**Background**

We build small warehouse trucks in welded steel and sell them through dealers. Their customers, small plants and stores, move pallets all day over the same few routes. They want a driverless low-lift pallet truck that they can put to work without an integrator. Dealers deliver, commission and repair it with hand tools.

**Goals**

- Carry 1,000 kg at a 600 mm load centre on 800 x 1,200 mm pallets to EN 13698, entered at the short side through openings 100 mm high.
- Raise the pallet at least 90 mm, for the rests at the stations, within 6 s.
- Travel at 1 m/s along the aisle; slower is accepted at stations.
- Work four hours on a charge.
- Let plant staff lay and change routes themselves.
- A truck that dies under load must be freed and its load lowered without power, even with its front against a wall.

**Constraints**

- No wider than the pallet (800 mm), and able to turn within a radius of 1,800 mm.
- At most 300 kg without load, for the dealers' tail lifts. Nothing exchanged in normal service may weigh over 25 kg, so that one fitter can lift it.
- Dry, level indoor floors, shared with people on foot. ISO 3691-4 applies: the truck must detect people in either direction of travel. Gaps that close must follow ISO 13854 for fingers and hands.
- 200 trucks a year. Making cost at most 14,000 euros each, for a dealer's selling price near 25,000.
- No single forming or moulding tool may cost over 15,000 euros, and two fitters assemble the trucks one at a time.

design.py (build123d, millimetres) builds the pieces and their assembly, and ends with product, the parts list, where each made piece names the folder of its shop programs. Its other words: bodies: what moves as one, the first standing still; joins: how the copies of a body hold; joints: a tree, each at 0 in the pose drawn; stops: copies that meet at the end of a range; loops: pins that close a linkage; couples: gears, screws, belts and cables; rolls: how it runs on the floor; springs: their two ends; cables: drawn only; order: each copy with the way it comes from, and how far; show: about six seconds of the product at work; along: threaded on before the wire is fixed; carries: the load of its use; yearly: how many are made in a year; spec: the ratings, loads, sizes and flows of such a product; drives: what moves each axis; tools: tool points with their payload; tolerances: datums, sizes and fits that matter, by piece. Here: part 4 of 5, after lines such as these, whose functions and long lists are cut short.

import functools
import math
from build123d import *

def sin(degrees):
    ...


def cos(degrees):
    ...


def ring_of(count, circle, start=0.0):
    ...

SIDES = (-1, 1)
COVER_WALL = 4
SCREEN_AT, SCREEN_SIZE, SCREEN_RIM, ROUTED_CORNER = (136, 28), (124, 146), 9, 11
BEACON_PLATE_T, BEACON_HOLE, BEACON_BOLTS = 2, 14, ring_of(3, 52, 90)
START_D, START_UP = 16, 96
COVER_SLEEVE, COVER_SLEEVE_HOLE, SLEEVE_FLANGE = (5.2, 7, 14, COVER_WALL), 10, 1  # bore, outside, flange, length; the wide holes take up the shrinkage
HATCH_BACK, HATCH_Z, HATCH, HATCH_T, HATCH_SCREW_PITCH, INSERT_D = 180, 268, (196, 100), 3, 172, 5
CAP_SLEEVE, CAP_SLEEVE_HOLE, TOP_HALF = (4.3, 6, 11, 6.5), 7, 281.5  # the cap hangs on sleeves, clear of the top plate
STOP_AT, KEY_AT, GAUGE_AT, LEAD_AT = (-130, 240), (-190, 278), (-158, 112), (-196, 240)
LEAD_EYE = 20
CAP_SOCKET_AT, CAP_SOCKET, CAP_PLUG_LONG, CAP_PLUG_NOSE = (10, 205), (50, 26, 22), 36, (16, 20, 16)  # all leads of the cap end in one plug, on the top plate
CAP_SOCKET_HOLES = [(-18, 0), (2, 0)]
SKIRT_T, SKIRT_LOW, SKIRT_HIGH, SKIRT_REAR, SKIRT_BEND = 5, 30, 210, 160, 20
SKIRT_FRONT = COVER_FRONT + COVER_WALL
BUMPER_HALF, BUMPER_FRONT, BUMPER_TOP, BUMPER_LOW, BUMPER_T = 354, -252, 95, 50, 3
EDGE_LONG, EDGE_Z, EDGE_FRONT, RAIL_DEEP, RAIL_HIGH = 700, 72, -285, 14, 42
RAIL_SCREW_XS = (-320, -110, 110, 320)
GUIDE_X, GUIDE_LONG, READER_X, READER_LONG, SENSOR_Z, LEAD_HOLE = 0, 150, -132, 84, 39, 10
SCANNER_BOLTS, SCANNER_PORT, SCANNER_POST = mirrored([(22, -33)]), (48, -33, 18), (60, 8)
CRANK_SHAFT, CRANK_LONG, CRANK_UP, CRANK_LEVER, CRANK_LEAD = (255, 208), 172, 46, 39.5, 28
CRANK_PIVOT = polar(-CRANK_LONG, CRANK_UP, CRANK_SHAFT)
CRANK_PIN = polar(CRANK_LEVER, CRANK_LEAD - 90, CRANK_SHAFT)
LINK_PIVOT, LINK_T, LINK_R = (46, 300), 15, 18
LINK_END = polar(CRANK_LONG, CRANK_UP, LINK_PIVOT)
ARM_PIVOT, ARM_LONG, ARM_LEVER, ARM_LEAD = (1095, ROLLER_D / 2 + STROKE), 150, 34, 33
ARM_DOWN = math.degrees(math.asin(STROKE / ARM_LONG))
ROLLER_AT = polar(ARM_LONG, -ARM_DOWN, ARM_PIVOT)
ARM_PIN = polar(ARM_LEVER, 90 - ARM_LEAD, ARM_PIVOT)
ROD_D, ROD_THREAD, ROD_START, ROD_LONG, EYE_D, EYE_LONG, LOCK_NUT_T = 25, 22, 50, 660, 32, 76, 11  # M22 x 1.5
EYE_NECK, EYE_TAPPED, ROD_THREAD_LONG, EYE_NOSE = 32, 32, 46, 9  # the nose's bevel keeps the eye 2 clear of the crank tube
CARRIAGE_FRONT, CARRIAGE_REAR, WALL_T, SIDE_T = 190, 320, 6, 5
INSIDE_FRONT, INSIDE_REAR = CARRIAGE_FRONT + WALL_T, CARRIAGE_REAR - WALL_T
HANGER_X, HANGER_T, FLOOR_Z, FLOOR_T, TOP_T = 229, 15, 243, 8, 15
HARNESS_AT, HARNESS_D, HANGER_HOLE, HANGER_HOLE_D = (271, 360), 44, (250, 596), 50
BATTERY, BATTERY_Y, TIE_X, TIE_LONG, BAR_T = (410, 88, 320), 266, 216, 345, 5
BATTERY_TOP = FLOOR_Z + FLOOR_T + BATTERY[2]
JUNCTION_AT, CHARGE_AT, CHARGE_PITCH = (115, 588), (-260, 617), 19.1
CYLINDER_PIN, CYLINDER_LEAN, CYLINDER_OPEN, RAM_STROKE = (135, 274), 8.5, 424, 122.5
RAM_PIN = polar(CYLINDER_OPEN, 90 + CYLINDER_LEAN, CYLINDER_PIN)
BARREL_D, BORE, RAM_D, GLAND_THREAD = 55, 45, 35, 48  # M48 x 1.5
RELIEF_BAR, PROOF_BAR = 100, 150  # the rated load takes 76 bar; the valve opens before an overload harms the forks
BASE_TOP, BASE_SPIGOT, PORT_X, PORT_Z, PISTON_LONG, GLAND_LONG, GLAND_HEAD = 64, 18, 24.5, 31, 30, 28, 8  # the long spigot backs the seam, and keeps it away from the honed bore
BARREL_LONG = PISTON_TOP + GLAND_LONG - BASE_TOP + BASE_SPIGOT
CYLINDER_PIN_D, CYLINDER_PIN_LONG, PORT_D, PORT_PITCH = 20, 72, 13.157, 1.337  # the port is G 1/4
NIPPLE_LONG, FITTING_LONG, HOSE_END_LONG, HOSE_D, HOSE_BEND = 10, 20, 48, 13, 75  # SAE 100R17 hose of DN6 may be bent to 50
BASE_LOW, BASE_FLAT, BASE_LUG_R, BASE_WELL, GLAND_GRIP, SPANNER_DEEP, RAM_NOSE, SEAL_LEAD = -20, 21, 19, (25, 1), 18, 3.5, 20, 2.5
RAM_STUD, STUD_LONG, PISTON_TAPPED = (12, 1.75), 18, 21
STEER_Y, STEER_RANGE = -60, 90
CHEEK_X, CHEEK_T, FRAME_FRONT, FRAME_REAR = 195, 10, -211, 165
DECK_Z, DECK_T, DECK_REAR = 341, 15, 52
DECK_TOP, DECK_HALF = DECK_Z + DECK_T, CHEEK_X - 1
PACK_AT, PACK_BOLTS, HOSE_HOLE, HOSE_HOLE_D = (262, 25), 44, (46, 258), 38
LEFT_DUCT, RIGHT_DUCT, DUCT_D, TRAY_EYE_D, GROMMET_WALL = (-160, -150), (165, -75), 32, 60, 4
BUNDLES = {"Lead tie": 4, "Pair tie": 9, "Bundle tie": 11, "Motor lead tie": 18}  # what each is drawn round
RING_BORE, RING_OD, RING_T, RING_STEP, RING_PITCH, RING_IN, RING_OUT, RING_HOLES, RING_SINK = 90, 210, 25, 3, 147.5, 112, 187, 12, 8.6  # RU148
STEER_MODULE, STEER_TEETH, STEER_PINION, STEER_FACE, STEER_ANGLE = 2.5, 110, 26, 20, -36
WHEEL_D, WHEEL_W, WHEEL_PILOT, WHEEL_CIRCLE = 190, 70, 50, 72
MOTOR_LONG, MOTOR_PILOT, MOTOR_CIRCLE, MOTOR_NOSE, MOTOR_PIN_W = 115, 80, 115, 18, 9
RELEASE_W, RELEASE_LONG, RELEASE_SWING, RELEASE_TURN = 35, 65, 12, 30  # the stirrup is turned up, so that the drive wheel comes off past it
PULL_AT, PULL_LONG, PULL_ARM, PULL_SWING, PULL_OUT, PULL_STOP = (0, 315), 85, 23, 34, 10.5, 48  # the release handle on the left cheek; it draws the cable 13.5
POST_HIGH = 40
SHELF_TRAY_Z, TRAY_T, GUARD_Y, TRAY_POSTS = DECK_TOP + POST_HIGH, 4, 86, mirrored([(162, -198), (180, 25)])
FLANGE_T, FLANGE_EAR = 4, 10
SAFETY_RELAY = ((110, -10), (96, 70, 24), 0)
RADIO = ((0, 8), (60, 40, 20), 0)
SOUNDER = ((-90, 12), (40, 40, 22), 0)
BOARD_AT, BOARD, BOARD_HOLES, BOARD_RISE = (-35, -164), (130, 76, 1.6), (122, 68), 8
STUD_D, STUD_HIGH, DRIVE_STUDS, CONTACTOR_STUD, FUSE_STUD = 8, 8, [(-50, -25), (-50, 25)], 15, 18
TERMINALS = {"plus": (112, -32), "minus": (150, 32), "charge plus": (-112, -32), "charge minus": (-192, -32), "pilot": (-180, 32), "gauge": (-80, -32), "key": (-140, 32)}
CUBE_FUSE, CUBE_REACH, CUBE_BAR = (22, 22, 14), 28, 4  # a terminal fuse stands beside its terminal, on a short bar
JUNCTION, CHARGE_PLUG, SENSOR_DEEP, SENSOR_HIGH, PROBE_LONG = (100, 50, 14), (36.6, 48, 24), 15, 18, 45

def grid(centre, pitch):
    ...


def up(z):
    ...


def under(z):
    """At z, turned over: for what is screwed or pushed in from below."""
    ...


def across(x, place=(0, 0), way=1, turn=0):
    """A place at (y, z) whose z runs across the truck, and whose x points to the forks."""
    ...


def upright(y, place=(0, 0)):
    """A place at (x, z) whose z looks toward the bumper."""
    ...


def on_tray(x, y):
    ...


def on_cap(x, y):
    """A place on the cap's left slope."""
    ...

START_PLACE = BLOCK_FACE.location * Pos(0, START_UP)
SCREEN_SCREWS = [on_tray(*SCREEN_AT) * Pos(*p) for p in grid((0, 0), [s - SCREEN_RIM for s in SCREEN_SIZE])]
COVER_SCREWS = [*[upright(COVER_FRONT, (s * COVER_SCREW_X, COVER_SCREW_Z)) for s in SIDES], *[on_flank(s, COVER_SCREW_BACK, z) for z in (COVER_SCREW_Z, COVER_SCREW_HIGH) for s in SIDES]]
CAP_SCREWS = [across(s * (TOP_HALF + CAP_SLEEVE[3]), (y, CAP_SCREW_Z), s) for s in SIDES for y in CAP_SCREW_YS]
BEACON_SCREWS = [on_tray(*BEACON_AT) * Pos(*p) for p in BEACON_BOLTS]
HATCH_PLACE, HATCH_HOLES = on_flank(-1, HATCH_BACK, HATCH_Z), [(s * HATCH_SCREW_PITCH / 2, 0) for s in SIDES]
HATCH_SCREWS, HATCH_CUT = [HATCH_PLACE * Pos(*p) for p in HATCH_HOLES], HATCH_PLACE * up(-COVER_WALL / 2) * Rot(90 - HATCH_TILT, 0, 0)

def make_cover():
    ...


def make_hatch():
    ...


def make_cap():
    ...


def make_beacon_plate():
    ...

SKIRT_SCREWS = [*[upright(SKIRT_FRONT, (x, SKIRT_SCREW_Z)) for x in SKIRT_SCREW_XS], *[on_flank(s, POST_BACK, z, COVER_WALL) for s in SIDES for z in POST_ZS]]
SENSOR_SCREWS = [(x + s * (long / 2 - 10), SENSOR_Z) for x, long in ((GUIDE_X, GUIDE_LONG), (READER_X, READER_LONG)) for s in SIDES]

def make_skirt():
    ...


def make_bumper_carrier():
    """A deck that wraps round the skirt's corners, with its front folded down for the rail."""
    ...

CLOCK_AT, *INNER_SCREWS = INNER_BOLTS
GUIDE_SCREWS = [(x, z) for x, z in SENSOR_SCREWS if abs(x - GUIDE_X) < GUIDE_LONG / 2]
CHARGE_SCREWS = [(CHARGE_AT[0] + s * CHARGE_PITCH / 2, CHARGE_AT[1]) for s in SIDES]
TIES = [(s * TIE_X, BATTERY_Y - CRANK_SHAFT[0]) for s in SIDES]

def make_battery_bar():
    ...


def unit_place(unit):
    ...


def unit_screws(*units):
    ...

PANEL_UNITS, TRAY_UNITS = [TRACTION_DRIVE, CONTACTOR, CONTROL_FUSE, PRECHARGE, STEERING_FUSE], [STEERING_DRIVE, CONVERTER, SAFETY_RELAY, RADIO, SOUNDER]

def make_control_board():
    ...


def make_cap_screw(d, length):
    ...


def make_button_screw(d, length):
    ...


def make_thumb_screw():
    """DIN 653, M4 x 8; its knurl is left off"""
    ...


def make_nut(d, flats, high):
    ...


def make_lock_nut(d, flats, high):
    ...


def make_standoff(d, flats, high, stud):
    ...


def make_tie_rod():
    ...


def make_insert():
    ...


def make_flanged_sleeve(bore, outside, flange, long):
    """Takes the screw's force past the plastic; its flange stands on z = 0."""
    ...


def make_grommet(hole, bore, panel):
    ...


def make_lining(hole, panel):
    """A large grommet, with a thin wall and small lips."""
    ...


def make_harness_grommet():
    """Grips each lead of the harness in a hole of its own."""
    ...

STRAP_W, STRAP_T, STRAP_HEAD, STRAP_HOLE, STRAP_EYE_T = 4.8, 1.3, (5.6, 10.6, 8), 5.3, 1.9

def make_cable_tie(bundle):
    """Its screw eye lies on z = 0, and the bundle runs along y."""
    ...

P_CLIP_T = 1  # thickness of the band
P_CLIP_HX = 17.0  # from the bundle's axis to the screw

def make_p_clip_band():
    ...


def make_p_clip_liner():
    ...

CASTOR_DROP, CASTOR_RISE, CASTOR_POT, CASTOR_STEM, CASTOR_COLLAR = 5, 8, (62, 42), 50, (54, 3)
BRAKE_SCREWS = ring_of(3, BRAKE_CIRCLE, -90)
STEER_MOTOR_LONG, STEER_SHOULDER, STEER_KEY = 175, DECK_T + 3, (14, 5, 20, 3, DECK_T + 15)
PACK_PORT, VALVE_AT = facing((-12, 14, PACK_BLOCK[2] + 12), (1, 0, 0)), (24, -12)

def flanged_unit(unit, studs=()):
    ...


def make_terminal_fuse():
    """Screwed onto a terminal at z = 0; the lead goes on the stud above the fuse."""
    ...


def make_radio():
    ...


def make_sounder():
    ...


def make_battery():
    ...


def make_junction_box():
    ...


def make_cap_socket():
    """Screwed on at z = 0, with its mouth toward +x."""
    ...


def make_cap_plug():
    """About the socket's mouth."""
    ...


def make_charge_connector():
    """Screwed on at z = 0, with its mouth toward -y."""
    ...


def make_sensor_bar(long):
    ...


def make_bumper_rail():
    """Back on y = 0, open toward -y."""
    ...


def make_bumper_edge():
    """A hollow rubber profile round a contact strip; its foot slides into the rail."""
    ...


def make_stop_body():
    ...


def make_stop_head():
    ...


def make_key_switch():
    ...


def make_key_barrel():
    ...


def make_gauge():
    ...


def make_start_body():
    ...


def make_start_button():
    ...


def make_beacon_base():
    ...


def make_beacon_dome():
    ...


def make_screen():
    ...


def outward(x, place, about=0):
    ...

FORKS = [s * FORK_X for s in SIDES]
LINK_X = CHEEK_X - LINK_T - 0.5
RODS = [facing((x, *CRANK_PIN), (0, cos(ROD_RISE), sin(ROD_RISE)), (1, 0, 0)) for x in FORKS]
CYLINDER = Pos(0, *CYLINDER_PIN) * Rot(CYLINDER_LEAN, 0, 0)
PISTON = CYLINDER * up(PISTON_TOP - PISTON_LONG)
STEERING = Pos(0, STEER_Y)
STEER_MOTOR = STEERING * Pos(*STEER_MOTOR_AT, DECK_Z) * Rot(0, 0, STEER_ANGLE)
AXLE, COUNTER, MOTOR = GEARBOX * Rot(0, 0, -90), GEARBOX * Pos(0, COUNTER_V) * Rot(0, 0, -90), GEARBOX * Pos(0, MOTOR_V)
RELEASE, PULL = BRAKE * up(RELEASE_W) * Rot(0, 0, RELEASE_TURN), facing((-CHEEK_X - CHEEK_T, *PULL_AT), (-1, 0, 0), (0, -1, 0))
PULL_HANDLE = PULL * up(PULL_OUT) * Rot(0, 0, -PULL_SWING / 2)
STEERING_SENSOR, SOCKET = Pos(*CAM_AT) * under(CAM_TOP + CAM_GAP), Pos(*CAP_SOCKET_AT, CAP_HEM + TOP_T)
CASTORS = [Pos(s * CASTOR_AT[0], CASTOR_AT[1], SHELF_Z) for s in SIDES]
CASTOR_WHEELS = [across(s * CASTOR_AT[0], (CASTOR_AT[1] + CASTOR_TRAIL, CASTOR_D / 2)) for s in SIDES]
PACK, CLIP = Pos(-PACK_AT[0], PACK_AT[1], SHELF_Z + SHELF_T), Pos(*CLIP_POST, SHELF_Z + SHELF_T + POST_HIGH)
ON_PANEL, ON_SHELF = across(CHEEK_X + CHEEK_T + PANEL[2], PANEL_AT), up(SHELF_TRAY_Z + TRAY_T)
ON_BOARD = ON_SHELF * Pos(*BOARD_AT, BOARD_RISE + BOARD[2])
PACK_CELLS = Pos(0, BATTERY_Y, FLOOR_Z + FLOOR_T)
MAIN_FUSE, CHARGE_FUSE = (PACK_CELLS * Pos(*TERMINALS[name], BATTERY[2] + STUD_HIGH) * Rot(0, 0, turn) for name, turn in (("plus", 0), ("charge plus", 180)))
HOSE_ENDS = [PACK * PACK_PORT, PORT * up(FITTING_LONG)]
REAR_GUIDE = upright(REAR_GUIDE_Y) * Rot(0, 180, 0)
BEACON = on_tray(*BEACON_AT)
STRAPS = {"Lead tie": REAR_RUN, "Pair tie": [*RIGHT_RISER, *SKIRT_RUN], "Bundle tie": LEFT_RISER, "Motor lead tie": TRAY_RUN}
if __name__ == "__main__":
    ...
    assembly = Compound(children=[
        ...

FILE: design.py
        ON_SHELF * unit_place(SAFETY_RELAY) * flanged_unit(SAFETY_RELAY),  # Safety relay-1
        ON_SHELF * unit_place(RADIO) * make_radio(),  # Radio-1
        ON_SHELF * unit_place(SOUNDER) * make_sounder(),  # Sounder-1
        *[ON_SHELF * p * up(FLANGE_T) * make_cap_screw(4, 8) for p in unit_screws(*TRAY_UNITS)],  # Tray unit screw
        *[ON_SHELF * Pos(*p) * make_standoff(3, 5.5, BOARD_RISE, 6) for p in grid(BOARD_AT, BOARD_HOLES)],  # Board post
        ON_BOARD * up(-BOARD[2]) * make_control_board(),  # Control board-1
        *[ON_BOARD * Pos(*p) * make_cap_screw(3, 6) for p in grid((0, 0), BOARD_HOLES)],  # Board screw

        PACK_CELLS * make_battery(),  # Battery-1
        MAIN_FUSE * make_terminal_fuse(),  # Main fuse-1
        CHARGE_FUSE * make_terminal_fuse(),  # Charge fuse-1
        *[p * up(CUBE_BAR) * make_cap_screw(8, 12) for p in (MAIN_FUSE, CHARGE_FUSE)],  # Terminal screw
        *[Pos(s * TIE_X, BATTERY_Y, FLOOR_Z + TIE_LONG) * make_tie_rod() for s in SIDES],  # Battery tie rod
        Pos(0, BATTERY_Y, BATTERY_TOP) * make_battery_bar(),  # Battery bar-1
        *[Pos(s * TIE_X, BATTERY_Y, BATTERY_TOP + BAR_T) * make_lock_nut(8, 13, 9.2) for s in SIDES],  # Battery nut
        upright(INSIDE_FRONT, JUNCTION_AT) * make_junction_box(),  # Junction box-1
        upright(CARRIAGE_FRONT, JUNCTION_AT) * make_button_screw(6, 12),  # Junction box screw-1
        upright(CARRIAGE_FRONT, HARNESS_AT) * make_harness_grommet(),  # Harness grommet-1
        *[p * make_lining(HANGER_HOLE_D, HANGER_T) for p in outward(HANGER_X + HANGER_T, HANGER_HOLE)],  # Hanger grommet
        across(-CHEEK_X - CHEEK_T, HOSE_HOLE, -1) * make_lining(HOSE_HOLE_D, CHEEK_T),  # Hose grommet-1
        *[Pos(*p, DECK_TOP) * make_lining(DUCT_D, DECK_T) for p in (LEFT_DUCT, RIGHT_DUCT)],  # Deck grommet
        *[ON_SHELF * Pos(*p) * make_lining(DUCT_D, TRAY_T) for p in (LEFT_DUCT, RIGHT_DUCT)],  # Tray grommet
        ON_SHELF * STEERING * make_lining(TRAY_EYE_D, TRAY_T),  # Steering grommet-1
        CLIP * up(-POST_HIGH) * make_standoff(6, 10, POST_HIGH, 10),  # Clip post-1
        CLIP * Pos(-P_CLIP_HX, 0) * make_p_clip_band(),  # Harness clip-1
        CLIP * Pos(-P_CLIP_HX, 0) * make_p_clip_liner(),  # Clip liner-1
        CLIP * up(2 * P_CLIP_T + 0.2) * make_cap_screw(6, 12),  # Clip screw-1
        *[p * make_cable_tie(BUNDLES["Lead tie"]) for p in STRAPS["Lead tie"]],  # Lead tie
        *[p * make_cable_tie(BUNDLES["Pair tie"]) for p in STRAPS["Pair tie"]],  # Pair tie
        *[p * make_cable_tie(BUNDLES["Bundle tie"]) for p in STRAPS["Bundle tie"]],  # Bundle tie
        *[p * make_cable_tie(BUNDLES["Motor lead tie"]) for p in STRAPS["Motor lead tie"]],  # Motor lead tie
        *[p * up(STRAP_EYE_T) * make_button_screw(5, 8) for places in STRAPS.values() for p in places],  # Tie screw
        SOCKET * make_cap_socket(),  # Cap socket-1
        SOCKET * Pos(CAP_SOCKET[0] / 2, 0, CAP_SOCKET[2] / 2) * make_cap_plug(),  # Cap plug-1
        *[SOCKET * Pos(*p, CAP_SOCKET[2]) * make_cap_screw(4, 30) for p in CAP_SOCKET_HOLES],  # Cap socket screw
        upright(CARRIAGE_FRONT, CHARGE_AT) * make_charge_connector(),  # Charge connector-1
        *[upright(CARRIAGE_FRONT - CHARGE_PLUG[2], p) * make_cap_screw(3, 30) for p in CHARGE_SCREWS],  # Charge connector screw

        Location() * make_skirt(),  # Skirt-1
        Location() * make_bumper_carrier(),  # Bumper carrier-1
        upright(SKIRT_FRONT, (0, EDGE_Z)) * under(-SKIRT_T) * make_grommet(LEAD_HOLE, 6, SKIRT_T),  # Skirt grommet-1
        *[p * make_button_screw(8, 16) for p in SKIRT_SCREWS],  # Skirt screw
        Pos(0, BUMPER_FRONT, EDGE_Z) * make_bumper_rail(),  # Bumper rail-1
        Pos(0, BUMPER_FRONT, EDGE_Z) * make_bumper_edge(),  # Bumper safety edge-1
        *[upright(BUMPER_FRONT - 3, (x, EDGE_Z)) * make_button_screw(5, 16) for x in RAIL_SCREW_XS],  # Rail screw
        *[upright(BUMPER_FRONT, (x, EDGE_Z)) * under(-BUMPER_T) * make_lock_nut(5, 8, 6.2) for x in RAIL_SCREW_XS],  # Rail nut
        upright(SKIRT_FRONT, (GUIDE_X, SENSOR_Z)) * make_sensor_bar(GUIDE_LONG),  # Guide sensor-1
        REAR_GUIDE * Pos(GUIDE_X, SENSOR_Z) * make_sensor_bar(GUIDE_LONG),  # Guide sensor-2
        upright(SKIRT_FRONT, (READER_X, SENSOR_Z)) * make_sensor_bar(READER_LONG),  # Tag reader-1
        *[upright(SKIRT_FRONT - SENSOR_DEEP, p) * make_button_screw(5, 20) for p in SENSOR_SCREWS],  # Sensor screw
        *[REAR_GUIDE * Pos(*p, SENSOR_DEEP) * make_button_screw(5, 20) for p in GUIDE_SCREWS],  # Sensor screw
        Location() * make_cover(),  # Cover-1
        *[p * make_flanged_sleeve(*COVER_SLEEVE) for p in COVER_SCREWS],  # Cover sleeve
        *[p * up(SLEEVE_FLANGE) * make_button_screw(5, 10) for p in COVER_SCREWS],  # Cover screw
        *[p * make_insert() for p in HATCH_SCREWS],  # Hatch insert
        HATCH_PLACE * make_hatch(),  # Hatch-1
        *[p * up(HATCH_T) * make_thumb_screw() for p in HATCH_SCREWS],  # Hatch screw
        BEACON * make_beacon_plate(),  # Beacon plate-1
        BEACON * up(BEACON_PLATE_T) * make_beacon_base(),  # Beacon base-1
        BEACON * up(BEACON_PLATE_T) * make_beacon_dome(),  # Beacon dome-1
        *[p * under(-COVER_WALL) * make_cap_screw(4, 16) for p in BEACON_SCREWS],  # Beacon screw
        on_tray(*SCREEN_AT) * make_screen(),  # Touch screen-1
        *[p * under(-COVER_WALL) * make_cap_screw(3, 8) for p in SCREEN_SCREWS],  # Screen screw
        START_PLACE * make_start_body(),  # Start switch-1
        START_PLACE * make_start_button(),  # Start button-1
        START_PLACE * under(-COVER_WALL) * make_nut(START_D, 19, 3),  # Start switch nut-1
        Location() * make_cap(),  # Cap-1
        *[p * make_flanged_sleeve(*CAP_SLEEVE) for p in CAP_SCREWS],  # Cap sleeve
        *[p * up(SLEEVE_FLANGE) * make_button_screw(4, 16) for p in CAP_SCREWS],  # Cap screw
        on_cap(*STOP_AT) * make_stop_body(),  # Emergency stop switch-1
        on_cap(*STOP_AT) * make_stop_head(),  # Emergency stop button-1
        on_cap(*KEY_AT) * make_key_switch(),  # Key switch-1
        on_cap(*KEY_AT) * make_key_barrel(),  # Key barrel-1
        on_cap(*GAUGE_AT) * make_gauge(),  # Battery gauge-1
        *[on_cap(*p) * under(-COVER_WALL) * make_nut(22, 26, 5) for p in (STOP_AT, KEY_AT, GAUGE_AT)],  # Panel nut
        on_cap(*LEAD_AT) * make_lining(LEAD_EYE, COVER_WALL),  # Cap grommet-1
    ])


# ---- Product ----
def copies(name, *numbers):
    return [f"{name}-{n}" for n in numbers]


def every(name, count):
    return copies(name, *range(1, count + 1))


def of_side(side, **counts):
    """The copies on one side (0 left, 1 right) of pieces that have so many a side."""
    return [c for name, n in counts.items() for c in copies(name.replace("_", " "), *range(side * n + 1, side * n + n + 1))]


def keepers(pin, *numbers):
    """The shims and circlips at both ends of these pins."""
    return [c for piece in ("shim", "circlip") for n in numbers for c in copies(f"{pin} {piece}", 2 * n - 1, 2 * n)]


def made(folder, material, finish, **more):
    return {"folder": folder, "material": material, "finish": finish, **more}


def bought(name, material, finish, grams, *threads, **more):
    return {"bought": name, "material": material, "finish": finish, "grams": grams, **({"threads": list(threads)} if threads else {}), **more}


def thread(male, d, pitch, start, end, at=(0, 0)):
    return {"male": male, "d": d, "pitch": pitch, "from": [*at, start], "to": [*at, end]}


def at(place, *point):
    return list((place * Pos(*point or (0, 0, 0))).position)


def axis_of(place):
    return list(Plane(place).z_dir)


def hinge(name, on, place, moves=None, **more):
    return {"name": name, "type": "hinge", "on": on, "moves": moves or name, "at": at(place), "axis": axis_of(place), **more}


def slide(name, on, moves, place, low, high, **more):
    return {**hinge(name, on, place, moves), "type": "slide", "range": [low, high], **more}


def put(what, way=None, travel=0):
    step = {"put": [what] if isinstance(what, str) else what}
    return {**step, "from": list(way), "travel": travel} if way else step


def group(name, way, travel, *steps):
    return [{"group": name, "steps": list(steps)}, put("@" + name, way, travel)]


def each(names, places, travel):
    """One step for each copy, along its own axis."""
    return [put(name, axis_of(place), travel) for name, place in zip(names, places)]


LEFT, RIGHT, FRONT, REAR, BELOW, ABOVE = (-1, 0, 0), (1, 0, 0), (0, -1, 0), (0, 1, 0), (0, 0, -1), (0, 0, 1)
HANDS = list(enumerate(("left", "right")))
S355, S235, C45, GEAR_STEEL, SHAFT_STEEL, ALUMINIUM = "structural steel S355", "mild steel S235", "steel C45", "case-hardening steel 16MnCr5", "hardened shaft steel", "aluminium 6061-T6"
ORANGE, BLACK, ZINC, BRIGHT = "#f2661c plastic", "black paint", "zinc steel", "ground steel"
CASTOR_NAME, WHEEL_NAME, ROLLER_NAME = "sprung swivel castor 75 x 35, polyurethane, 250 kg, 13 mm travel, 20 N/mm", "drive wheel 190 x 70, polyurethane on iron, 800 kg", "load roller 74 x 93, polyurethane on steel, 700 kg"
RING_NAME, STEER_NAME = "crossed roller slewing bearing RU148, 90 x 210 x 25, sealed, through holes in both rings", "planetary gear motor 48 V 200 W, 27 N m at 60 rpm, brushless, with absolute encoder"
MOTOR_NAME = "brushless servo motor 48 V 850 W 3000 rpm 2.7 N m, hollow shaft, with safety encoder"
BRAKE_NAME = "spring-applied brake 8 N m, 24 V 25 W, bore 14, 103 x 49.8, with steel friction flange, self-returning hand release and cable stop"
PULL_NAME, CAP_PLUG_NAME = "hand lever for a 5 mm Bowden cable, 14 mm pull, spring return, no catch", "keyed plug and socket with latch, touch-safe, 2 crimp contacts of 50 A and 10 for signals"
STOP_NAME, KEY_NAME, START_NAME = "compact emergency stop button 22 mm, mushroom 40 mm, twist release, 2 NC", "compact key switch 22 mm, off and on, 1 NO", "start push button 16 mm, momentary, 1 NO"
BEACON_NAME, EDGE_NAME = "LED beacon 70 mm, green, 24 V 2 W", "safety contact edge 700 mm with aluminium rail, 8k2"
CLIP_NAME = "P-clip 18 mm, band 15 wide, rubber-lined steel, M6"
BARREL_THREAD, PROBE_THREAD = thread(True, 22, 1.5, 0, -16), thread(True, 12, 1, 0, 8 - PROBE_LONG)

PIECES = {
    **{name: made(name.lower().replace(" ", "_"), S355, BLACK) for name in (
        "Deck", "Deck pad", "Cheek", "Pivot boss", "Castor shelf", "Skirt post", "Scanner post", "Guide plate", "Front bar", "Cylinder beam", "Cylinder lug", "Front wall", "Back wall", "Side wall", "Hanger",
        "Top plate", "Ram lug", "Link lug", "Fork", "Fork tip", "Arm boss", "Crank tube", "Crank plate", "Rod head", "Arm tube", "Arm cheek", "Arm lug",
        "Upper link", "Cylinder base", "Yoke plate")},
    **{name: made(name.lower().replace(" ", "_"), S235, BLACK) for name in ("Skirt", "Bumper carrier", "Battery bar")},
    **{name: made(name.lower().replace(" ", "_"), SHAFT_STEEL, BRIGHT) for name in ("Long shaft", "Link pin", "Cylinder pin", "Arm shaft", "Roller axle")},
    **{name: made(name.lower().replace(" ", "_"), GEAR_STEEL, BRIGHT) for name in ("Final gear", "First gear", "Countershaft", "Motor pinion")},
    **{name: made(name.lower().replace(" ", "_"), C45, "blackened steel") for name in ("Steering gear", "Steering pinion")},
    **{name: made(name.lower().replace(" ", "_"), ALUMINIUM, "aluminium") for name in ("Gear case", "Gear lid", "Controller plate")},
    "Battery floor": made("battery_floor", S355, BLACK, threads=[thread(False, 8, 1.25, 0, FLOOR_T, p) for p in TIES]),
    "Cover": made("cover", "ABS", ORANGE),
    "Cap": made("cap", "ABS", ORANGE),
    "Hatch": made("hatch", "ABS", ORANGE),
    "Steering cam": made("steering_cam", S235, ZINC),
    "Beacon plate": made("beacon_plate", "aluminium 5052-H32", BLACK),
    "Electronics tray": made("electronics_tray", S235, ZINC),
    "Control board": made("control_board", "FR4", "green"),
    "Gasket": made("gasket", "rubber NBR", "black rubber"),
    "Spacer ring": made("spacer_ring", S355, ZINC),
    "Yoke shim": made("yoke_shim", S235, ZINC),
    "Cable tube": made("cable_tube", S235, BLACK),
    "Axle housing": made("axle_housing", S355, "blackened steel"),
    "Wheel axle": made("wheel_axle", "alloy steel 42CrMo4", BRIGHT),
    "Rod eye": made("rod_eye", C45, ZINC, threads=[thread(False, ROD_THREAD, 1.5, EYE_LONG, EYE_LONG - EYE_TAPPED)]),
    "Push rod": made("push_rod", S355, BLACK, threads=[thread(True, ROD_THREAD, 1.5, 0, ROD_THREAD_LONG)]),
    "Cylinder barrel": made("barrel", S355, BLACK, threads=[thread(False, GLAND_THREAD, 1.5, BARREL_LONG, BARREL_LONG - GLAND_GRIP)]),
    "Cylinder gland": made("gland", "cast iron", "blackened steel", threads=[thread(True, GLAND_THREAD, 1.5, GLAND_LONG - GLAND_GRIP, GLAND_LONG - 3)]),
    "Piston": made("piston", C45, "steel", threads=[thread(False, *RAM_STUD, PISTON_LONG, PISTON_LONG - PISTON_TAPPED)]),
    "Ram": made("ram", C45, "chrome", threads=[thread(True, *RAM_STUD, -STUD_LONG, -4)]),

    **{name: {"bought": size} for name, size in {
        "Castor screw with thread lock": "ISO4762 M8x16", "Outer ring screw": "ISO4762 M8x30", "Inner ring screw": "ISO4762 M8x80", "Buffer screw": "ISO4762 M10x35",
        "Steering motor screw": "ISO10642 M5x25", "Pinion screw with thread lock": "ISO4762 M6x16", "Yoke screw": "ISO10642 M10x40", "Yoke dowel": "ISO2338 8x28", "Lid screw": "ISO4762 M5x20",
        "Lid dowel": "ISO2338 6x20", "Housing screw": "ISO4762 M6x20", "Wheel bolt": "ISO4017 M10x20", "Traction motor screw": "ISO4762 M6x20", "Brake screw": "ISO4762 M5x60",
        "Deck screw": "ISO4762 M10x35", "Clocking dowel": "ISO2338 8x70", "Scanner screw": "ISO4762 M6x16", "Terminal screw": "ISO4762 M8x12",
        "Shaft set screw": "ISO4026 M8x16", "Link nut": "ISO4035 M12", "Power pack screw": "ISO4762 M8x20", "Controller plate screw": "ISO4762 M6x12",
        "Panel unit screw": "ISO4762 M4x8", "Tray screw": "ISO4762 M6x12", "Clip screw": "ISO4762 M6x12", "Tray unit screw": "ISO4762 M4x8", "Board screw": "ISO4762 M3x6", "Battery tie rod": "ROD M8x345",
        "Battery nut": "ISO7040 M8", "Junction box screw": "ISO7380 M6x12", "Charge connector screw": "ISO4762 M3x30", "Rail screw": "ISO7380 M5x16", "Rail nut": "ISO7040 M5",
        "Sensor screw": "ISO7380 M5x20", "Screen screw": "ISO4762 M3x8", "Beacon screw": "ISO4762 M4x16", "Cam screw with thread lock": "ISO10642 M5x16", "Release handle screw": "ISO7380 M5x12",
        "Tie screw": "ISO7380 M5x8", "Cap socket screw": "ISO4762 M4x30", "Hatch insert": "INSERT M4x4",
        **{f"{name} bearing {ring}": f"BEARING {size}" for name, size in (("Lid", 6005), ("Countershaft", 6203), ("Roller", 6204)) for ring in ("inner", "outer")}}.items()},
    **{name: {"bought": size, "finish": ZINC} for name, size in {"Skirt screw": "ISO7380 M8x16", "Cover screw": "ISO7380 M5x10", "Cap screw": "ISO7380 M4x16"}.items()},
    "Main bearing inner": bought("deep groove ball bearing 6206, 30 x 62 x 16", "bearing steel 100Cr6", "steel", 65),
    "Main bearing outer": bought("deep groove ball bearing 6206, 30 x 62 x 16", "bearing steel 100Cr6", "steel", 135),
    "Slewing inner ring": bought(RING_NAME, "bearing steel 100Cr6", "steel", 1900),
    "Slewing outer ring": bought(RING_NAME, "bearing steel 100Cr6", "steel", 3100),
    "Pin bush": bought("wrapped composite bush 16 x 18 x 20", "steel, bronze and PTFE", "bronze", 8),
    "Link bush": bought("wrapped composite bush 16 x 18 x 15", "steel, bronze and PTFE", "bronze", 6),
    "Arm bush": bought("wrapped composite bush 20 x 23 x 25", "steel, bronze and PTFE", "bronze", 19),
    "Cylinder bush": bought("wrapped composite bush 20 x 23 x 25", "steel, bronze and PTFE", "bronze", 19),
    "Crank bush": bought("flanged composite bush 25 x 28 x 21.5, flange 35", "steel, bronze and PTFE", "bronze", 24),
    "Link pin circlip": bought("shaft circlip DIN 471 16 x 1, groove 15.2 x 1.1", "spring steel", "blackened steel", 0.8, flexible=True),
    "Cylinder pin circlip": bought("shaft circlip DIN 471 20 x 1.2, groove 19 x 1.3", "spring steel", "blackened steel", 1.4, flexible=True),
    "Gear circlip": bought("shaft circlip DIN 471 28 x 1.5, groove 26.6 x 1.6", "spring steel", "blackened steel", 3, flexible=True),
    "Axle circlip": bought("shaft circlip DIN 471 30 x 1.5, groove 28.6 x 1.6", "spring steel", "blackened steel", 3.3, flexible=True),
    "Housing circlip": bought("bore circlip DIN 472 62 x 2, groove 65 x 2.15", "spring steel", "blackened steel", 11, flexible=True),
    "Arm shaft pin": bought("spring pin ISO 8752 5 x 35", "spring steel", "blackened steel", 3.2),
    "Roller axle pin": bought("spring pin ISO 8752 5 x 35", "spring steel", "blackened steel", 3.2),
    "Pinion pin": bought("spring pin ISO 8752 4 x 20", "spring steel", "blackened steel", 1.2),
    "Pinion key": bought("feather key 5 x 5 x 20, DIN 6885 A, C45", C45, "steel", 3.7),
    "First gear key": bought("feather key 6 x 6 x 14, DIN 6885 A, C45", C45, "steel", 3.6),
    "Final gear key": bought("square-ended parallel key DIN6885 B 8 x 7 x 18, steel C45", C45, "steel", 7.9),
    "Cover sleeve": bought("flanged compression limiter sleeve 5.2 x 7 x 4, flange 14 x 1, steel", "steel", ZINC, 1.6),
    "Cap sleeve": bought("flanged compression limiter sleeve 4.3 x 6 x 6.5, flange 11 x 1, steel", "steel", ZINC, 1.3),
    "Skirt grommet": bought("rubber grommet for a 10 mm hole, 10 x 6, 5 mm panel", "rubber EPDM", "black rubber", 0.7),
    "Gear shim": bought("shim ring 17 x 24 x 2, steel, DIN 988", "steel", "steel", 3.5),
    "Link pin shim": bought("shim ring 16 x 22 x 1, steel, DIN 988", "steel", "steel", 1.4),
    "Cylinder pin shim": bought("shim ring 20 x 28 x 1, steel, DIN 988", "steel", "steel", 2.4),
    "Roller shim": bought("shim ring 20 x 28 x 2, steel, DIN 988", "steel", "steel", 4.7),
    "Pinion washer": bought("large or penny washer ISO7093 M6, 18 x 1.6, zinc steel", "steel", ZINC, 2.8),
    "Plug sealing ring": bought("flat sealing ring DIN 7603 10 x 14 x 1, copper, for M10", "copper", "copper", 0.6),
    "Filler plug": bought("screw plug DIN908 M10x1, steel, hexagon socket 5", "steel", ZINC, 7, thread(True, 10, 1, 0, -8)),
    "Oil seal": bought("radial shaft seal DIN 3760 A 40 x 62 x 7, NBR", "rubber NBR", "black rubber", 27),
    "Sealing cap": bought("gearbox end cap seal VK 22 x 4, NBR on a steel cup, for a 22 H8 bore", "rubber NBR", "black rubber", 3),
    "Piston seal": bought("hydraulic piston seal 35 x 45 x 7, polyurethane u-cup, 400 bar", "TPU", "blue", 4),
    "Wiper": bought("rod wiper 35 x 43 x 5, nbr in a steel case", "rubber NBR", "black rubber", 6),
    "Wear strip": bought("split piston wear strip 40 x 45 x 9.7, bronze-filled PTFE", "PTFE", "brown plastic", 7),
    "Port fitting": bought("straight hydraulic adaptor G1/4 with sealing edge and built-in hose burst valve, shuts at 6 l/min, 350 bar", "steel", ZINC, 38,
                           thread(True, PORT_D, PORT_PITCH, 0, -12), thread(True, PORT_D, PORT_PITCH, FITTING_LONG, FITTING_LONG - NIPPLE_LONG)),
    "Hose end": bought("crimped hose end with G1/4 swivel nut, for DN6 hose, 225 bar", "steel", ZINC, 52, thread(False, PORT_D, PORT_PITCH, 1 - NIPPLE_LONG, 0)),
    "Link screw": bought("shoulder screw 16 x 16, M12, ISO 7379, 12.9", "alloy steel 42CrMo4", "blackened steel", 72, thread(True, 12, 1.75, -LINK_T - 5, -LINK_T - 19)),
    "Rod lock nut": bought("thin nut DIN 439 M22 x 1.5", "steel", ZINC, 42, thread(False, ROD_THREAD, 1.5, 0, LOCK_NUT_T)),
    "Steering buffer": bought("buffer sleeve 10 x 18 x 22, polyurethane on a steel core", "steel and polyurethane", "yellow plastic", 12),
    **{name: bought("hexagon pillar M6 x 40 with 10 mm stud, steel", "steel", ZINC, 27, thread(True, 6, 1, 0, -10), thread(False, 6, 1, POST_HIGH, POST_HIGH - 12)) for name in ("Tray post", "Clip post")},
    "Harness clip": bought(CLIP_NAME, "steel", ZINC, 12.4),
    "Clip liner": bought(CLIP_NAME, "rubber EPDM", "black rubber", 2.5),
    **{name: bought(f"screw-mount cable tie 4.8 wide, M5 eye, nylon, drawn tight round {d} mm", "PA6", "black plastic", 1.5) for name, d in BUNDLES.items()},
    "Cable clamp": bought("split rubber cable clamp for a 70 mm bore, 20 thick, four cables of 4 to 11 mm", "rubber EPDM", "black rubber", 85),

    "Hatch screw": bought("knurled thumb screw M4 x 8, low, head 16 x 3.5", "stainless steel 303", "stainless steel", 6, thread(True, 4, 0.7, 0, -8)),
    "Board post": bought("hexagon pillar M3 x 8 with 6 mm stud, brass", "brass", "brass", 1.8, thread(True, 3, 0.5, 0, -6), thread(False, 3, 0.5, 8, 2)),
    "Harness grommet": bought("rubber cable entry grommet for a 44 mm hole, four leads, with strain relief, 6 mm panel", "rubber EPDM", "black rubber", 26),
    **{f"{name} grommet": bought(f"rubber grommet for a {hole} mm hole, {hole} x {hole - 2 * GROMMET_WALL}, {panel} mm panel", "rubber EPDM", "black rubber", grams) for name, hole, panel, grams in (
        ("Hanger", HANGER_HOLE_D, HANGER_T, 14), ("Hose", HOSE_HOLE_D, CHEEK_T, 8), ("Cap", LEAD_EYE, COVER_WALL, 2), ("Deck", DUCT_D, DECK_T, 9), ("Tray", DUCT_D, TRAY_T, 4), ("Steering", TRAY_EYE_D, TRAY_T, 9))},
    "Tube bush": bought("rubber cable bush for an 8 mm bore, 4 mm lead", "rubber EPDM", "black rubber", 0.6),
    "Castor mount": bought(CASTOR_NAME, "steel", ZINC, 650),
    "Castor stem": bought(CASTOR_NAME, "steel", ZINC, 180),
    "Castor spring": bought(CASTOR_NAME, "spring steel", "blackened steel", 82),
    "Castor fork": bought(CASTOR_NAME, "steel", ZINC, 330),
    "Castor hub": bought(CASTOR_NAME, "steel", "grey paint", 380),
    "Castor tyre": bought(CASTOR_NAME, "polyurethane", "dark grey plastic", 85),
    "Drive wheel centre": bought(WHEEL_NAME, "cast iron", "grey paint", 2800),
    "Drive tyre": bought(WHEEL_NAME, "polyurethane", "dark grey plastic", 900),
    "Roller core": bought(ROLLER_NAME, "steel", "steel", 870),
    "Roller tyre": bought(ROLLER_NAME, "polyurethane", "dark grey plastic", 180),
    "Traction motor": bought(MOTOR_NAME, "aluminium", BLACK, 4170, *[thread(False, 5, 0.8, -MOTOR_LONG, 11 - MOTOR_LONG, p) for p in BRAKE_SCREWS]),
    "Traction motor shaft": bought(MOTOR_NAME, "steel", "steel", 330),
    "Brake": bought(BRAKE_NAME, S235, ZINC, 1770),
    "Brake release lever": bought(BRAKE_NAME, S235, ZINC, 65),
    "Release handle base": bought(PULL_NAME, "steel", ZINC, 115),
    "Release handle": bought(PULL_NAME, "steel", "red paint", 110),
    "Brake disc": bought(BRAKE_NAME, "steel hub, aluminium disc with linings", "black linings", 144),
    "Steering motor": bought(STEER_NAME, "aluminium", BLACK, 2290, *[thread(False, 5, 0.8, 0, -13, p) for p in ring_of(4, 52, 45)]),
    "Steering motor shaft": bought(STEER_NAME, "steel", "steel", 108, thread(False, 6, 1, STEER_SHOULDER + STEER_FACE + 3.5, STEER_SHOULDER + STEER_FACE - 12.5)),
    "Power pack": bought(f"hydraulic power pack 48 V 800 W, gear pump 1.0 cm3, 0.7 l tank, {RELIEF_BAR} bar relief, check, throttle and lowering valves with hand knob, pump contactor, 24 V coils",
                         "aluminium", "grey paint", 6200, *[thread(False, 8, 1.25, 0, 16, (s * PACK_BOLTS / 2, 0)) for s in SIDES],
                         {**thread(True, PORT_D, PORT_PITCH, 0, 0), "from": at(PACK_PORT), "to": at(PACK_PORT, 0, 0, -NIPPLE_LONG)}),
    "Battery": bought("lithium iron phosphate battery 48 V 42 Ah, with BMS protection, thermistor, key and charge pilot inputs, and two handles", "steel", "dark blue paint", 21000,
                      *[thread(False, STUD_D, 1.25, BATTERY[2] + STUD_HIGH, BATTERY[2] + STUD_HIGH - 12, TERMINALS[name]) for name in ("plus", "charge plus")]),
    "Traction controller": bought("controller module for the traction axis, 48 V 30 A, 60 A peak, CANopen, with safe torque off, safely limited speed for each direction, brake output and ready contact", "aluminium", "aluminium", 800),
    "Steering controller": bought("controller module for the steering axis, 48 V 8 A, 20 A peak, CANopen, with safe torque off and ready contact", "aluminium", "aluminium", 320),
    "Converter": bought("DC-DC converter 48 V to 24 V 5 A 120 W", "aluminium", "aluminium", 190),
    "Main contactor": bought("DC contactor 48 V 100 A, coil 24 V with suppressor, mirror contact", "PA6-GF30", "black plastic", 380),
    "Main fuse": bought("battery terminal fuse 80 A 58 V in holder", "PA6-GF30", "black plastic", 55),
    "Charge fuse": bought("battery terminal fuse 30 A 58 V in holder", "PA6-GF30", "black plastic", 55),
    "Precharge relay": bought("precharge relay 58 V 10 A with 47 ohm resistor, coil 24 V with suppressor", "PA6-GF30", "black plastic", 60),
    "Control fuse": bought("bolt-down fuse 10 A 58 V in holder", "PA6-GF30", "black plastic", 55),
    "Steering fuse": bought("bolt-down fuse 15 A 58 V in holder", "PA6-GF30", "black plastic", 55),
    "Safety relay": bought("programmable safety relay 24 V 4 W, PL e, 20 inputs with 8k2 edge, watchdog and muting, 12 safe outputs, contactor feedback, monitored reset, CANopen", "PA6", "yellow plastic", 240),
    "Safety scanner": bought("safety laser scanner 270 deg, 3 m protective field, four switched field sets, warning output, 70 ms, PL d, 24 V 4 W", "aluminium", BLACK, 670, *[thread(False, 6, 1, 0, 10, p) for p in SCANNER_BOLTS]),
    "Radio": bought("WLAN to CAN radio 24 V 2 W with antenna", "ABS", "black plastic", 90),
    "Sounder": bought("sounder 24 V 1 W, 90 dB", "ABS", "black plastic", 40),
    "Junction box": bought("sensor junction box, 3 ports, 24 V", "PBT-GF30", "grey plastic", 90, thread(False, 6, 1, 0, -10)),
    "Charge connector": bought("touch-safe battery connector, 2 poles, 50 A, with pilot contact", "PC", "black plastic", 55),
    "Cap socket": bought(CAP_PLUG_NAME, "PC", "black plastic", 40),
    "Cap plug": bought(CAP_PLUG_NAME, "PC", "black plastic", 35),
    "Steering sensor": bought("fail-safe inductive sensor M12 x 1, 4 mm, PL d, two safe outputs, 24 V", "brass", "nickel", 25, PROBE_THREAD),
    "Limit sensor": bought("inductive proximity sensor M12 x 1, 4 mm, 24 V PNP", "brass", "nickel", 25, PROBE_THREAD),
    "Photocell": bought("diffuse photoelectric sensor M12 x 1, 300 mm, 24 V PNP", "brass", "nickel", 25, PROBE_THREAD),
    "Pallet sensor": bought("diffuse photoelectric sensor M12 x 1, background suppression at 30 mm, 24 V PNP", "brass", "nickel", 25, PROBE_THREAD),
    **{f"{name} nut": bought("panel nut M12 x 1, 17 across flats", "brass", "nickel", 4, thread(False, 12, 1, 0, 4)) for name in ("Limit sensor", "Photocell", "Pallet sensor", "Steering sensor")},
    "Guide sensor": bought("magnetic tape guide sensor 150 mm, 24 V 1 W, CAN", "aluminium", BLACK, 110),
    "Tag reader": bought("RFID tag reader 24 V 1 W, CAN", "aluminium", "aluminium", 60),
    "Bumper rail": bought(EDGE_NAME, "aluminium 6063-T6", "aluminium", 380),
    "Bumper safety edge": bought(EDGE_NAME, "rubber EPDM", "black rubber", 350),
    # threads in the bought plastic housings are brass inserts, which are not drawn
    "Beacon base": bought(BEACON_NAME, "PC", "black plastic", 70, *[thread(False, 4, 0.7, 0, 12, p) for p in BEACON_BOLTS]),
    "Beacon dome": bought(BEACON_NAME, "PC", "#35e055 plastic", 26),
    "Touch screen": bought("panel touch screen 5.7 inch, 24 V 5 W, CAN", "ABS", "#d9d2d6 plastic", 380,
                           *[thread(False, 3, 0.5, 0, 5.5, p) for p in grid((0, 0), [s - SCREEN_RIM for s in SCREEN_SIZE])]),
    "Start switch": bought(START_NAME, "stainless steel 304", "stainless steel", 14, thread(True, START_D, 1, 0, -16)),
    "Start button": bought(START_NAME, "stainless steel 304", "stainless steel", 2),
    "Start switch nut": bought("panel nut M16 x 1, 19 across flats", "brass", "nickel", 2.4, thread(False, START_D, 1, 0, 3)),
    "Emergency stop switch": bought(STOP_NAME, "PA6", "black plastic", 42, BARREL_THREAD),
    "Emergency stop button": bought(STOP_NAME, "PA6", "#a81c18 plastic", 14),
    "Key switch": bought(KEY_NAME, "PA6", "black plastic", 32, BARREL_THREAD),
    "Key barrel": bought(KEY_NAME, "zinc", "chrome", 20),
    "Battery gauge": bought("battery gauge 22 mm, 48 V, LED bar", "PC", "black plastic", 25, BARREL_THREAD),
    "Panel nut": bought("panel nut M22 x 1.5, 26 across flats", "PA6", "grey plastic", 3, thread(False, 22, 1.5, 0, 5)),
}

BODIES = {
    "drive frame": ["Deck-1"],
    "steering": ["Slewing inner ring-1", "Spacer ring-1", "Steering gear-1", *every("Inner ring screw", len(INNER_SCREWS)), "Clocking dowel-1", "Yoke shim-1", "Yoke plate-1", *every("Yoke screw", 3), *every("Yoke dowel", 2), "Gear case-1",
                 "Gasket-1", "Gear lid-1", *every("Lid screw", 8), *every("Lid dowel", 2), "Plug sealing ring-1", "Filler plug-1", "Sealing cap-1", "Axle housing-1", *every("Housing screw", 6), "Oil seal-1",
                 "Housing circlip-1", "Main bearing outer-1", "Lid bearing outer-1", *every("Countershaft bearing outer", 2), "Traction motor-1", *every("Traction motor screw", 4), "Brake-1",
                 *every("Brake screw", 3), "Cable clamp-1", "Steering cam-1", *every("Cam screw with thread lock", 2)],
    "brake lever": ["Brake release lever-1"],
    "release handle": ["Release handle-1"],
    "steering pinion": ["Steering motor shaft-1", "Pinion key-1", "Steering pinion-1", "Pinion washer-1", "Pinion screw with thread lock-1"],
    "drive wheel": ["Wheel axle-1", "Main bearing inner-1", "Lid bearing inner-1", "Axle circlip-1", "Final gear key-1", "Final gear-1", "Gear circlip-1", "Drive wheel centre-1", "Drive tyre-1",
                    *every("Wheel bolt", 4)],
    "countershaft": ["Countershaft-1", "First gear key-1", "First gear-1", "Gear shim-1", *every("Countershaft bearing inner", 2)],
    "traction rotor": ["Traction motor shaft-1", "Motor pinion-1", "Pinion pin-1", "Brake disc-1"],
    "crank": ["Crank tube-1", *every("Crank plate", 4), *every("Crank bush", 2), *copies("Link pin", 1, 2, 4, 5), *keepers("Link pin", 1, 2, 4, 5)],
    "fork frame": ["Front wall-1", "Back wall-1", "Battery floor-1", "Top plate-1", "Long shaft-1", "Cylinder pin-2", *keepers("Cylinder pin", 2), *copies("Link screw", 3, 4),
                   *copies("Link nut", 3, 4), "Battery-1", "Battery bar-1", "Junction box-1", "Junction box screw-1", "Harness grommet-1", "Charge connector-1", "Cap-1", "Emergency stop switch-1",
                   "Key switch-1", "Battery gauge-1", *every("Panel nut", 3), "Cap grommet-1", "Main fuse-1", "Charge fuse-1", "Pallet sensor-1", "Pallet sensor nut-1",
                   "Cap socket-1", "Cap plug-1", *every("Cap socket screw", 2),
                   *[c for k in (0, 1) for c in of_side(k, Side_wall=1, Hanger=1, Ram_lug=1, Link_lug=1, Fork=1, Fork_tip=1, Cable_tube=1, Tube_bush=2, Hanger_grommet=1, Arm_boss=2, Shaft_set_screw=1, Arm_shaft=1, Arm_shaft_pin=2, Photocell=1,
                                                        Photocell_nut=1, Battery_tie_rod=1, Battery_nut=1, Terminal_screw=1, Charge_connector_screw=1, Cap_sleeve=2, Cap_screw=2)]],
    "cylinder": ["Cylinder base-1", "Cylinder barrel-1", "Cylinder gland-1", "Wiper-1", "Port fitting-1", "Hose end-2", "Cylinder bush-1"],
    "ram": ["Ram-1", "Piston-1", "Piston seal-1", "Wear strip-1", "Cylinder bush-2"],
    **{f"{hand} {body}": members for k, hand in HANDS for body, members in {
        "link": [f"Upper link-{k + 1}", *copies("Link bush", k + 1, k + 3)],
        "rod": [*of_side(k, Rod_eye=1, Rod_lock_nut=1, Push_rod=1, Rod_head=1), *copies("Pin bush", 3 * k + 2, 3 * k + 3)],
        "arm": [*of_side(k, Arm_tube=1, Arm_cheek=2, Arm_lug=2, Arm_bush=2, Roller_axle=1, Roller_axle_pin=2, Roller_shim=2, Roller_bearing_inner=2), f"Link pin-{3 * k + 3}",
                *keepers("Link pin", 3 * k + 3)],
        "roller": of_side(k, Roller_core=1, Roller_tyre=1, Roller_bearing_outer=2),
        "castor stem": of_side(k, Castor_stem=1),
        "castor": of_side(k, Castor_fork=1),
        "castor wheel": of_side(k, Castor_hub=1, Castor_tyre=1)}.items()},
    "stop button": ["Emergency stop button-1"],
    "start button": ["Start button-1"],
    "key": ["Key barrel-1"],
}


def side_joins(k):
    n, a, b = k + 1, 2 * k + 1, 2 * k + 2
    welds = [*[(f"Cheek-{n}", other) for other in (*of_side(k, Deck_pad=2), "Cylinder beam-1", "Front bar-1", f"Castor shelf-{n}", f"Pivot boss-{n}")], (f"Skirt post-{n}", f"Castor shelf-{n}"),
             (f"Scanner post-{n}", f"Castor shelf-{n}"), (f"Castor shelf-{n}", "Front bar-1"), (f"Cylinder lug-{n}", "Cylinder beam-1"),
             *[(f"Hanger-{n}", other) for other in ("Front wall-1", "Back wall-1", "Battery floor-1", "Top plate-1", f"Fork-{n}")],
             *[(f"Side wall-{n}", other) for other in ("Front wall-1", "Back wall-1", "Top plate-1")], (f"Ram lug-{n}", "Front wall-1"), (f"Ram lug-{n}", "Top plate-1"),
             (f"Link lug-{n}", "Front wall-1"), (f"Fork-{n}", "Back wall-1"), (f"Fork tip-{n}", f"Fork-{n}"), (f"Cable tube-{n}", f"Fork-{n}"), (f"Rod head-{n}", f"Push rod-{n}"),
             *[(f"{piece}-{m}", on) for m in (a, b) for piece, on in (("Arm boss", f"Fork-{n}"), ("Crank plate", "Crank tube-1"), ("Arm cheek", f"Arm tube-{n}"), ("Arm lug", f"Arm tube-{n}"))]]
    presses = [(f"Crank bush-{n}", "Crank tube-1"), *zip(of_side(k, Pin_bush=3), of_side(k, Pivot_boss=1, Rod_eye=1, Rod_head=1)),
               *[(f"Link bush-{m}", f"Upper link-{n}") for m in (n, n + 2)],
               *[(f"{piece}-{m}", on) for m in (a, b) for piece, on in (("Arm bush", f"Arm tube-{n}"), ("Arm shaft pin", f"Arm boss-{m}"), ("Roller axle pin", f"Arm cheek-{m}"),
                                                                        ("Roller bearing outer", f"Roller core-{n}"), ("Tube bush", f"Cable tube-{n}"))],
               (f"Yoke dowel-{n}", "Gear case-1"), (f"Lid dowel-{n}", "Gear case-1"), (f"Countershaft bearing inner-{n}", "Countershaft-1")]
    return [*[[*p, "weld"] for p in welds], *[[*p, "press"] for p in presses]]


JOINS = [
    *side_joins(0), *side_joins(1),
    ["Battery floor-1", "Front wall-1", "weld"], ["Battery floor-1", "Back wall-1", "weld"], ["Top plate-1", "Front wall-1", "weld"],
    ["Bumper carrier-1", "Skirt-1", "weld"],
    ["Cylinder barrel-1", "Cylinder base-1", "weld"], ["Guide plate-1", "Cylinder beam-1", "weld"],
    *[[*p, "press"] for p in (("Cylinder bush-1", "Cylinder base-1"), ("Cylinder bush-2", "Ram-1"), ("Wiper-1", "Cylinder gland-1"), ("Oil seal-1", "Axle housing-1"),
                              ("Main bearing inner-1", "Wheel axle-1"), ("Lid bearing inner-1", "Wheel axle-1"), ("Pinion pin-1", "Traction motor shaft-1"), ("Clocking dowel-1", "Yoke plate-1"),
                              ("Final gear-1", "Wheel axle-1"), ("First gear-1", "Countershaft-1"), ("Sealing cap-1", "Gear case-1"), ("Cable clamp-1", "Spacer ring-1"),
                              *[(insert, "Cover-1") for insert in every("Hatch insert", 2)])],
    *[[f"Link pin circlip-{n}", f"Link pin-{(n + 1) // 2}", "snap"] for n in range(1, 13)],
    *[[f"Cylinder pin circlip-{n}", f"Cylinder pin-{(n + 1) // 2}", "snap"] for n in range(1, 5)],
    *[[*p, "snap"] for p in (("Axle circlip-1", "Wheel axle-1"), ("Gear circlip-1", "Wheel axle-1"), ("Housing circlip-1", "Axle housing-1"), ("Piston seal-1", "Piston-1"),
                             ("Wear strip-1", "Piston-1"), ("Harness grommet-1", "Front wall-1"), ("Cap grommet-1", "Cap-1"), ("Skirt grommet-1", "Skirt-1"),
                             ("Hose grommet-1", "Cheek-1"), ("Steering grommet-1", "Electronics tray-1"))],
    *[[f"{name} grommet-{n}", wall, "snap"] for n in (1, 2) for name, wall in (("Hanger", f"Hanger-{n}"), ("Deck", "Deck-1"), ("Tray", "Electronics tray-1"))],
]

JOINTS = [
    hinge("steering", "drive frame", STEERING * up(DECK_Z), range=[-STEER_RANGE, STEER_RANGE]),
    hinge("steering pinion", "drive frame", STEER_MOTOR),
    hinge("traction", "steering", across(0, (STEER_Y, WHEEL_D / 2)), "drive wheel"),
    hinge("countershaft", "steering", COUNTER),
    hinge("traction rotor", "steering", MOTOR),
    hinge("brake lever", "steering", RELEASE * Rot(-90, 0, 0), range=[0, RELEASE_SWING]),
    hinge("release handle", "drive frame", PULL_HANDLE, range=[0, PULL_SWING], holds_by="hand"),
    hinge("cylinder", "drive frame", across(0, CYLINDER_PIN)),
    slide("lift", "cylinder", "ram", PISTON, -RAM_STROKE, 0),
    hinge("crank", "drive frame", across(0, CRANK_PIVOT)),
    hinge("fork frame", "crank", across(0, CRANK_SHAFT)),
    *[joint for k, hand in HANDS for joint in (
        hinge(f"{hand} link", "drive frame", across(SIDES[k] * (LINK_X + LINK_T / 2), LINK_PIVOT)),
        hinge(f"{hand} rod", "crank", across(FORKS[k], CRANK_PIN)),
        hinge(f"{hand} arm", "fork frame", across(FORKS[k], ARM_PIVOT)),
        hinge(f"{hand} roller", f"{hand} arm", across(FORKS[k], ROLLER_AT)),
        slide(f"{hand} castor stem", "drive frame", f"{hand} castor stem", CASTORS[k], -CASTOR_DROP, CASTOR_RISE),  # it drops only where the floor falls away under it
        hinge(f"{hand} castor", f"{hand} castor stem", CASTORS[k]),
        hinge(f"{hand} castor wheel", f"{hand} castor", CASTOR_WHEELS[k]))],
    slide("stop button", "fork frame", "stop button", on_cap(*STOP_AT), -5, 0),
    slide("start button", "drive frame", "start button", START_PLACE, -2.5, 0),
    hinge("key", "fork frame", on_cap(*KEY_AT), range=[-90, 0]),
]

LOOPS = [{"between": list(bodies), "at": [x, *place], "axis": [1, 0, 0]} for bodies, x, place in (
    *[((f"{hand} link", "fork frame"), SIDES[k] * (LINK_X + LINK_T / 2), LINK_END) for k, hand in HANDS], (("ram", "fork frame"), 0, RAM_PIN),
    *[((f"{hand} rod", f"{hand} arm"), FORKS[k], ARM_PIN) for k, hand in HANDS])]


def both_ways(name, first, travel, mirror=False):
    """Two copies, one from the left and one from the right."""
    return [put(f"{name}-{first + k}", way, travel) for k, way in enumerate((RIGHT, LEFT) if mirror else (LEFT, RIGHT))]


def tied(name, *numbers):
    """These cable ties, each with its screw."""
    screws = [(kind, n) for kind, places in STRAPS.items() for n in range(1, len(places) + 1)]
    return [put(copy, axis_of(STRAPS[name][n - 1]), 12) for n in numbers for copy in (f"{name}-{n}", f"Tie screw-{screws.index((name, n)) + 1}")]


def pinned(n, way, pin="Link pin", travel=60):
    return [put(f"{pin}-{n}", way, travel), *both_ways(f"{pin} shim", 2 * n - 1, 7), *both_ways(f"{pin} circlip", 2 * n - 1, 6)]


def linkage_steps(k):
    n, a, hand, out, along = k + 1, 2 * k + 1, HANDS[k][1], (LEFT, RIGHT)[k], axis_of(RODS[k])
    arm_way = (0, cos(ARM_DOWN), -sin(ARM_DOWN))
    return [
        *group(f"{hand} rod", REAR, 60, put(f"Push rod-{n}"), put(f"Rod head-{n}", along, 10), put(f"Rod lock nut-{n}", [-v for v in along], 45),
               put(f"Rod eye-{n}", [-v for v in along], 35), put(copies("Pin bush", 3 * k + 2, 3 * k + 3), out, 25)),
        *pinned(3 * k + 2, out),
        *group(f"{hand} arm", BELOW, 70, put(f"Arm tube-{n}"), *both_ways("Arm lug", a, 55), *both_ways("Arm cheek", a, 15), *both_ways("Arm bush", a, 30),
               *group(f"{hand} roller", arm_way, 70, put(of_side(k, Roller_core=1, Roller_tyre=1)),
                      *[put([f"Roller bearing outer-{a + j}", f"Roller bearing inner-{a + j}"], way, 20) for j, way in enumerate((LEFT, RIGHT))]),
               put(of_side(k, Roller_shim=2), arm_way, 45), put(f"Roller axle-{n}", out, 125), put(of_side(k, Roller_axle_pin=2), (0, sin(ARM_DOWN), cos(ARM_DOWN)), 40)),
        *pinned(3 * k + 3, out)]


CYLINDER_AXIS = axis_of(CYLINDER)
DOWN_CYLINDER = [-v for v in CYLINDER_AXIS]
# Each weldment is reamed and coated before its bushes go in. Screws in metal get medium thread lock, and so does the ram's stud.
# Axle housing and traction motor are bedded in flange sealant, and the gear case is filled with fluid grease; these have no steps of their own
STEERED_DRIVE = [
    put("Deck-1"), put(every("Deck grommet", 2), ABOVE, 25),
    put(["Slewing outer ring-1", "Slewing inner ring-1"], BELOW, 40), put(every("Outer ring screw", RING_HOLES), BELOW, 45), put("Spacer ring-1", ABOVE, 50),
    *group("drive unit", BELOW, 320,
           put("Gear case-1"), put(every("Lid dowel", 2), RIGHT, 20), put(every("Yoke dowel", 2), ABOVE, 20), put("Axle housing-1", LEFT, 20), put(every("Housing screw", 6), LEFT, 25),
           put(["Main bearing outer-1", "Main bearing inner-1"], LEFT, 35), put("Housing circlip-1", LEFT, 15), put("Oil seal-1", LEFT, 15), put("Wheel axle-1", LEFT, 135),
           put("Axle circlip-1", RIGHT, 105), put("Final gear key-1", BELOW, 8),
           *group("countershaft", RIGHT, 65, put("Countershaft-1"), put("First gear key-1", BELOW, 8), put("First gear-1", LEFT, 35), put("Gear shim-1", LEFT, 20),
                  put(["Countershaft bearing outer-1", "Countershaft bearing inner-1"], LEFT, 20)),
           put("Final gear-1", RIGHT, 45), put("Gear circlip-1", RIGHT, 20), put(["Lid bearing outer-1", "Lid bearing inner-1"], RIGHT, 20),
           put(["Countershaft bearing outer-2", "Countershaft bearing inner-2"], RIGHT, 20), put("Sealing cap-1", LEFT, 10),
           *group("traction motor", LEFT, 45, put(["Traction motor-1", "Traction motor shaft-1"]), put("Motor pinion-1", RIGHT, 30), put("Pinion pin-1", FRONT, 25)),
           put(every("Traction motor screw", 4), LEFT, 22), put(["Brake-1", "Brake disc-1", "Brake release lever-1"], LEFT, 35), put(every("Brake screw", 3), LEFT, 65),
           put("Gasket-1", RIGHT, 20), put("Gear lid-1", RIGHT, 20), put(every("Lid screw", 8), RIGHT, 25),
           put("Plug sealing ring-1", RIGHT, 10), put("Filler plug-1", RIGHT, 15), put(["Drive wheel centre-1", "Drive tyre-1"], LEFT, 170), put(every("Wheel bolt", 4), LEFT, 25),
           put("Yoke plate-1", ABOVE, 25), put(every("Yoke screw", 3), ABOVE, 45), put("Clocking dowel-1", ABOVE, 25), put("Yoke shim-1", ABOVE, 55)),
    put("Steering gear-1", ABOVE, 25), put(every("Inner ring screw", len(INNER_SCREWS)), ABOVE, 85), put("Steering buffer-1", ABOVE, 30), put("Buffer screw-1", ABOVE, 40),
    put("Cable clamp-1", ABOVE, 75), put("Steering cam-1", ABOVE, 10), put(every("Cam screw with thread lock", 2), ABOVE, 20),
    put(["Steering motor-1", "Steering motor shaft-1"], BELOW, 50), put(every("Steering motor screw", 4), ABOVE, 30), put("Pinion key-1", at(Rot(0, 0, STEER_ANGLE + 180 / STEER_PINION), 1, 0, 0), 8),
    put("Steering pinion-1", ABOVE, 30), put("Pinion washer-1", ABOVE, 10), put("Pinion screw with thread lock-1", ABOVE, 20),
]
ORDER = [
    put("Cylinder beam-1"), *both_ways("Cheek", 1, 20), put(every("Cylinder lug", 2), ABOVE, 20), put("Guide plate-1", BELOW, 20), put(every("Castor shelf", 2), BELOW, 20),
    put([*every("Skirt post", 2), *every("Scanner post", 2)], BELOW, 20), put("Front bar-1", FRONT, 20), put(every("Deck pad", 4), ABOVE, 50),
    *both_ways("Pivot boss", 1, 25), put("Pin bush-1", LEFT, 25), put("Pin bush-4", RIGHT, 25), put("Hose grommet-1", LEFT, 20),
    *tied("Lead tie", 1, 2, 3, 4, 5), *tied("Pair tie", 1, 2), *tied("Bundle tie", 1, 2),
    put("Guide sensor-2", REAR, 20), put(copies("Sensor screw", 5, 6), REAR, 25), put(every("Safety scanner", 2), BELOW, 90), put(every("Scanner screw", 4), REAR, 20),
    *[put(of_side(k, Castor_mount=1, Castor_stem=1, Castor_spring=1, Castor_fork=1, Castor_hub=1, Castor_tyre=1), BELOW, 60) for k in (0, 1)], put(every("Castor screw with thread lock", 8), BELOW, 20),
    *group("steered drive", ABOVE, 380, *STEERED_DRIVE), put(every("Deck screw", 4), ABOVE, 40),
    *[step for k, hand in HANDS for step in group(f"{hand} link", (RIGHT, LEFT)[k], 10, put(f"Upper link-{k + 1}"), put(copies("Link bush", k + 1, k + 3), RIGHT, 20))],
    *both_ways("Link screw", 1, 40, True), *both_ways("Link nut", 1, 15), put(every("Limit sensor", 2), LEFT, 15), put(every("Limit sensor nut", 2), LEFT, 45),
    *group("cylinder", CYLINDER_AXIS, 50, put("Cylinder base-1"), put("Cylinder barrel-1", CYLINDER_AXIS, 10), put("Cylinder bush-1", RIGHT, 35), put("Port fitting-1", LEFT, 15),
           *group("ram", CYLINDER_AXIS, 70, put("Piston-1"), put("Wear strip-1", DOWN_CYLINDER, 30), put("Piston seal-1", DOWN_CYLINDER, 15), put("Ram-1", CYLINDER_AXIS, 20),
                  put("Cylinder bush-2", RIGHT, 35)),
           put("Cylinder gland-1", CYLINDER_AXIS, 215), put("Wiper-1", CYLINDER_AXIS, 185)),
    *pinned(1, RIGHT, "Cylinder pin", 75), put("Power pack-1", ABOVE, 20), put(every("Power pack screw", 2), BELOW, 25),
    *each(every("Hose end", 2), HOSE_ENDS, 12), put(["Release handle base-1", "Release handle-1"], LEFT, 10), put(every("Release handle screw", 2), LEFT, 15),
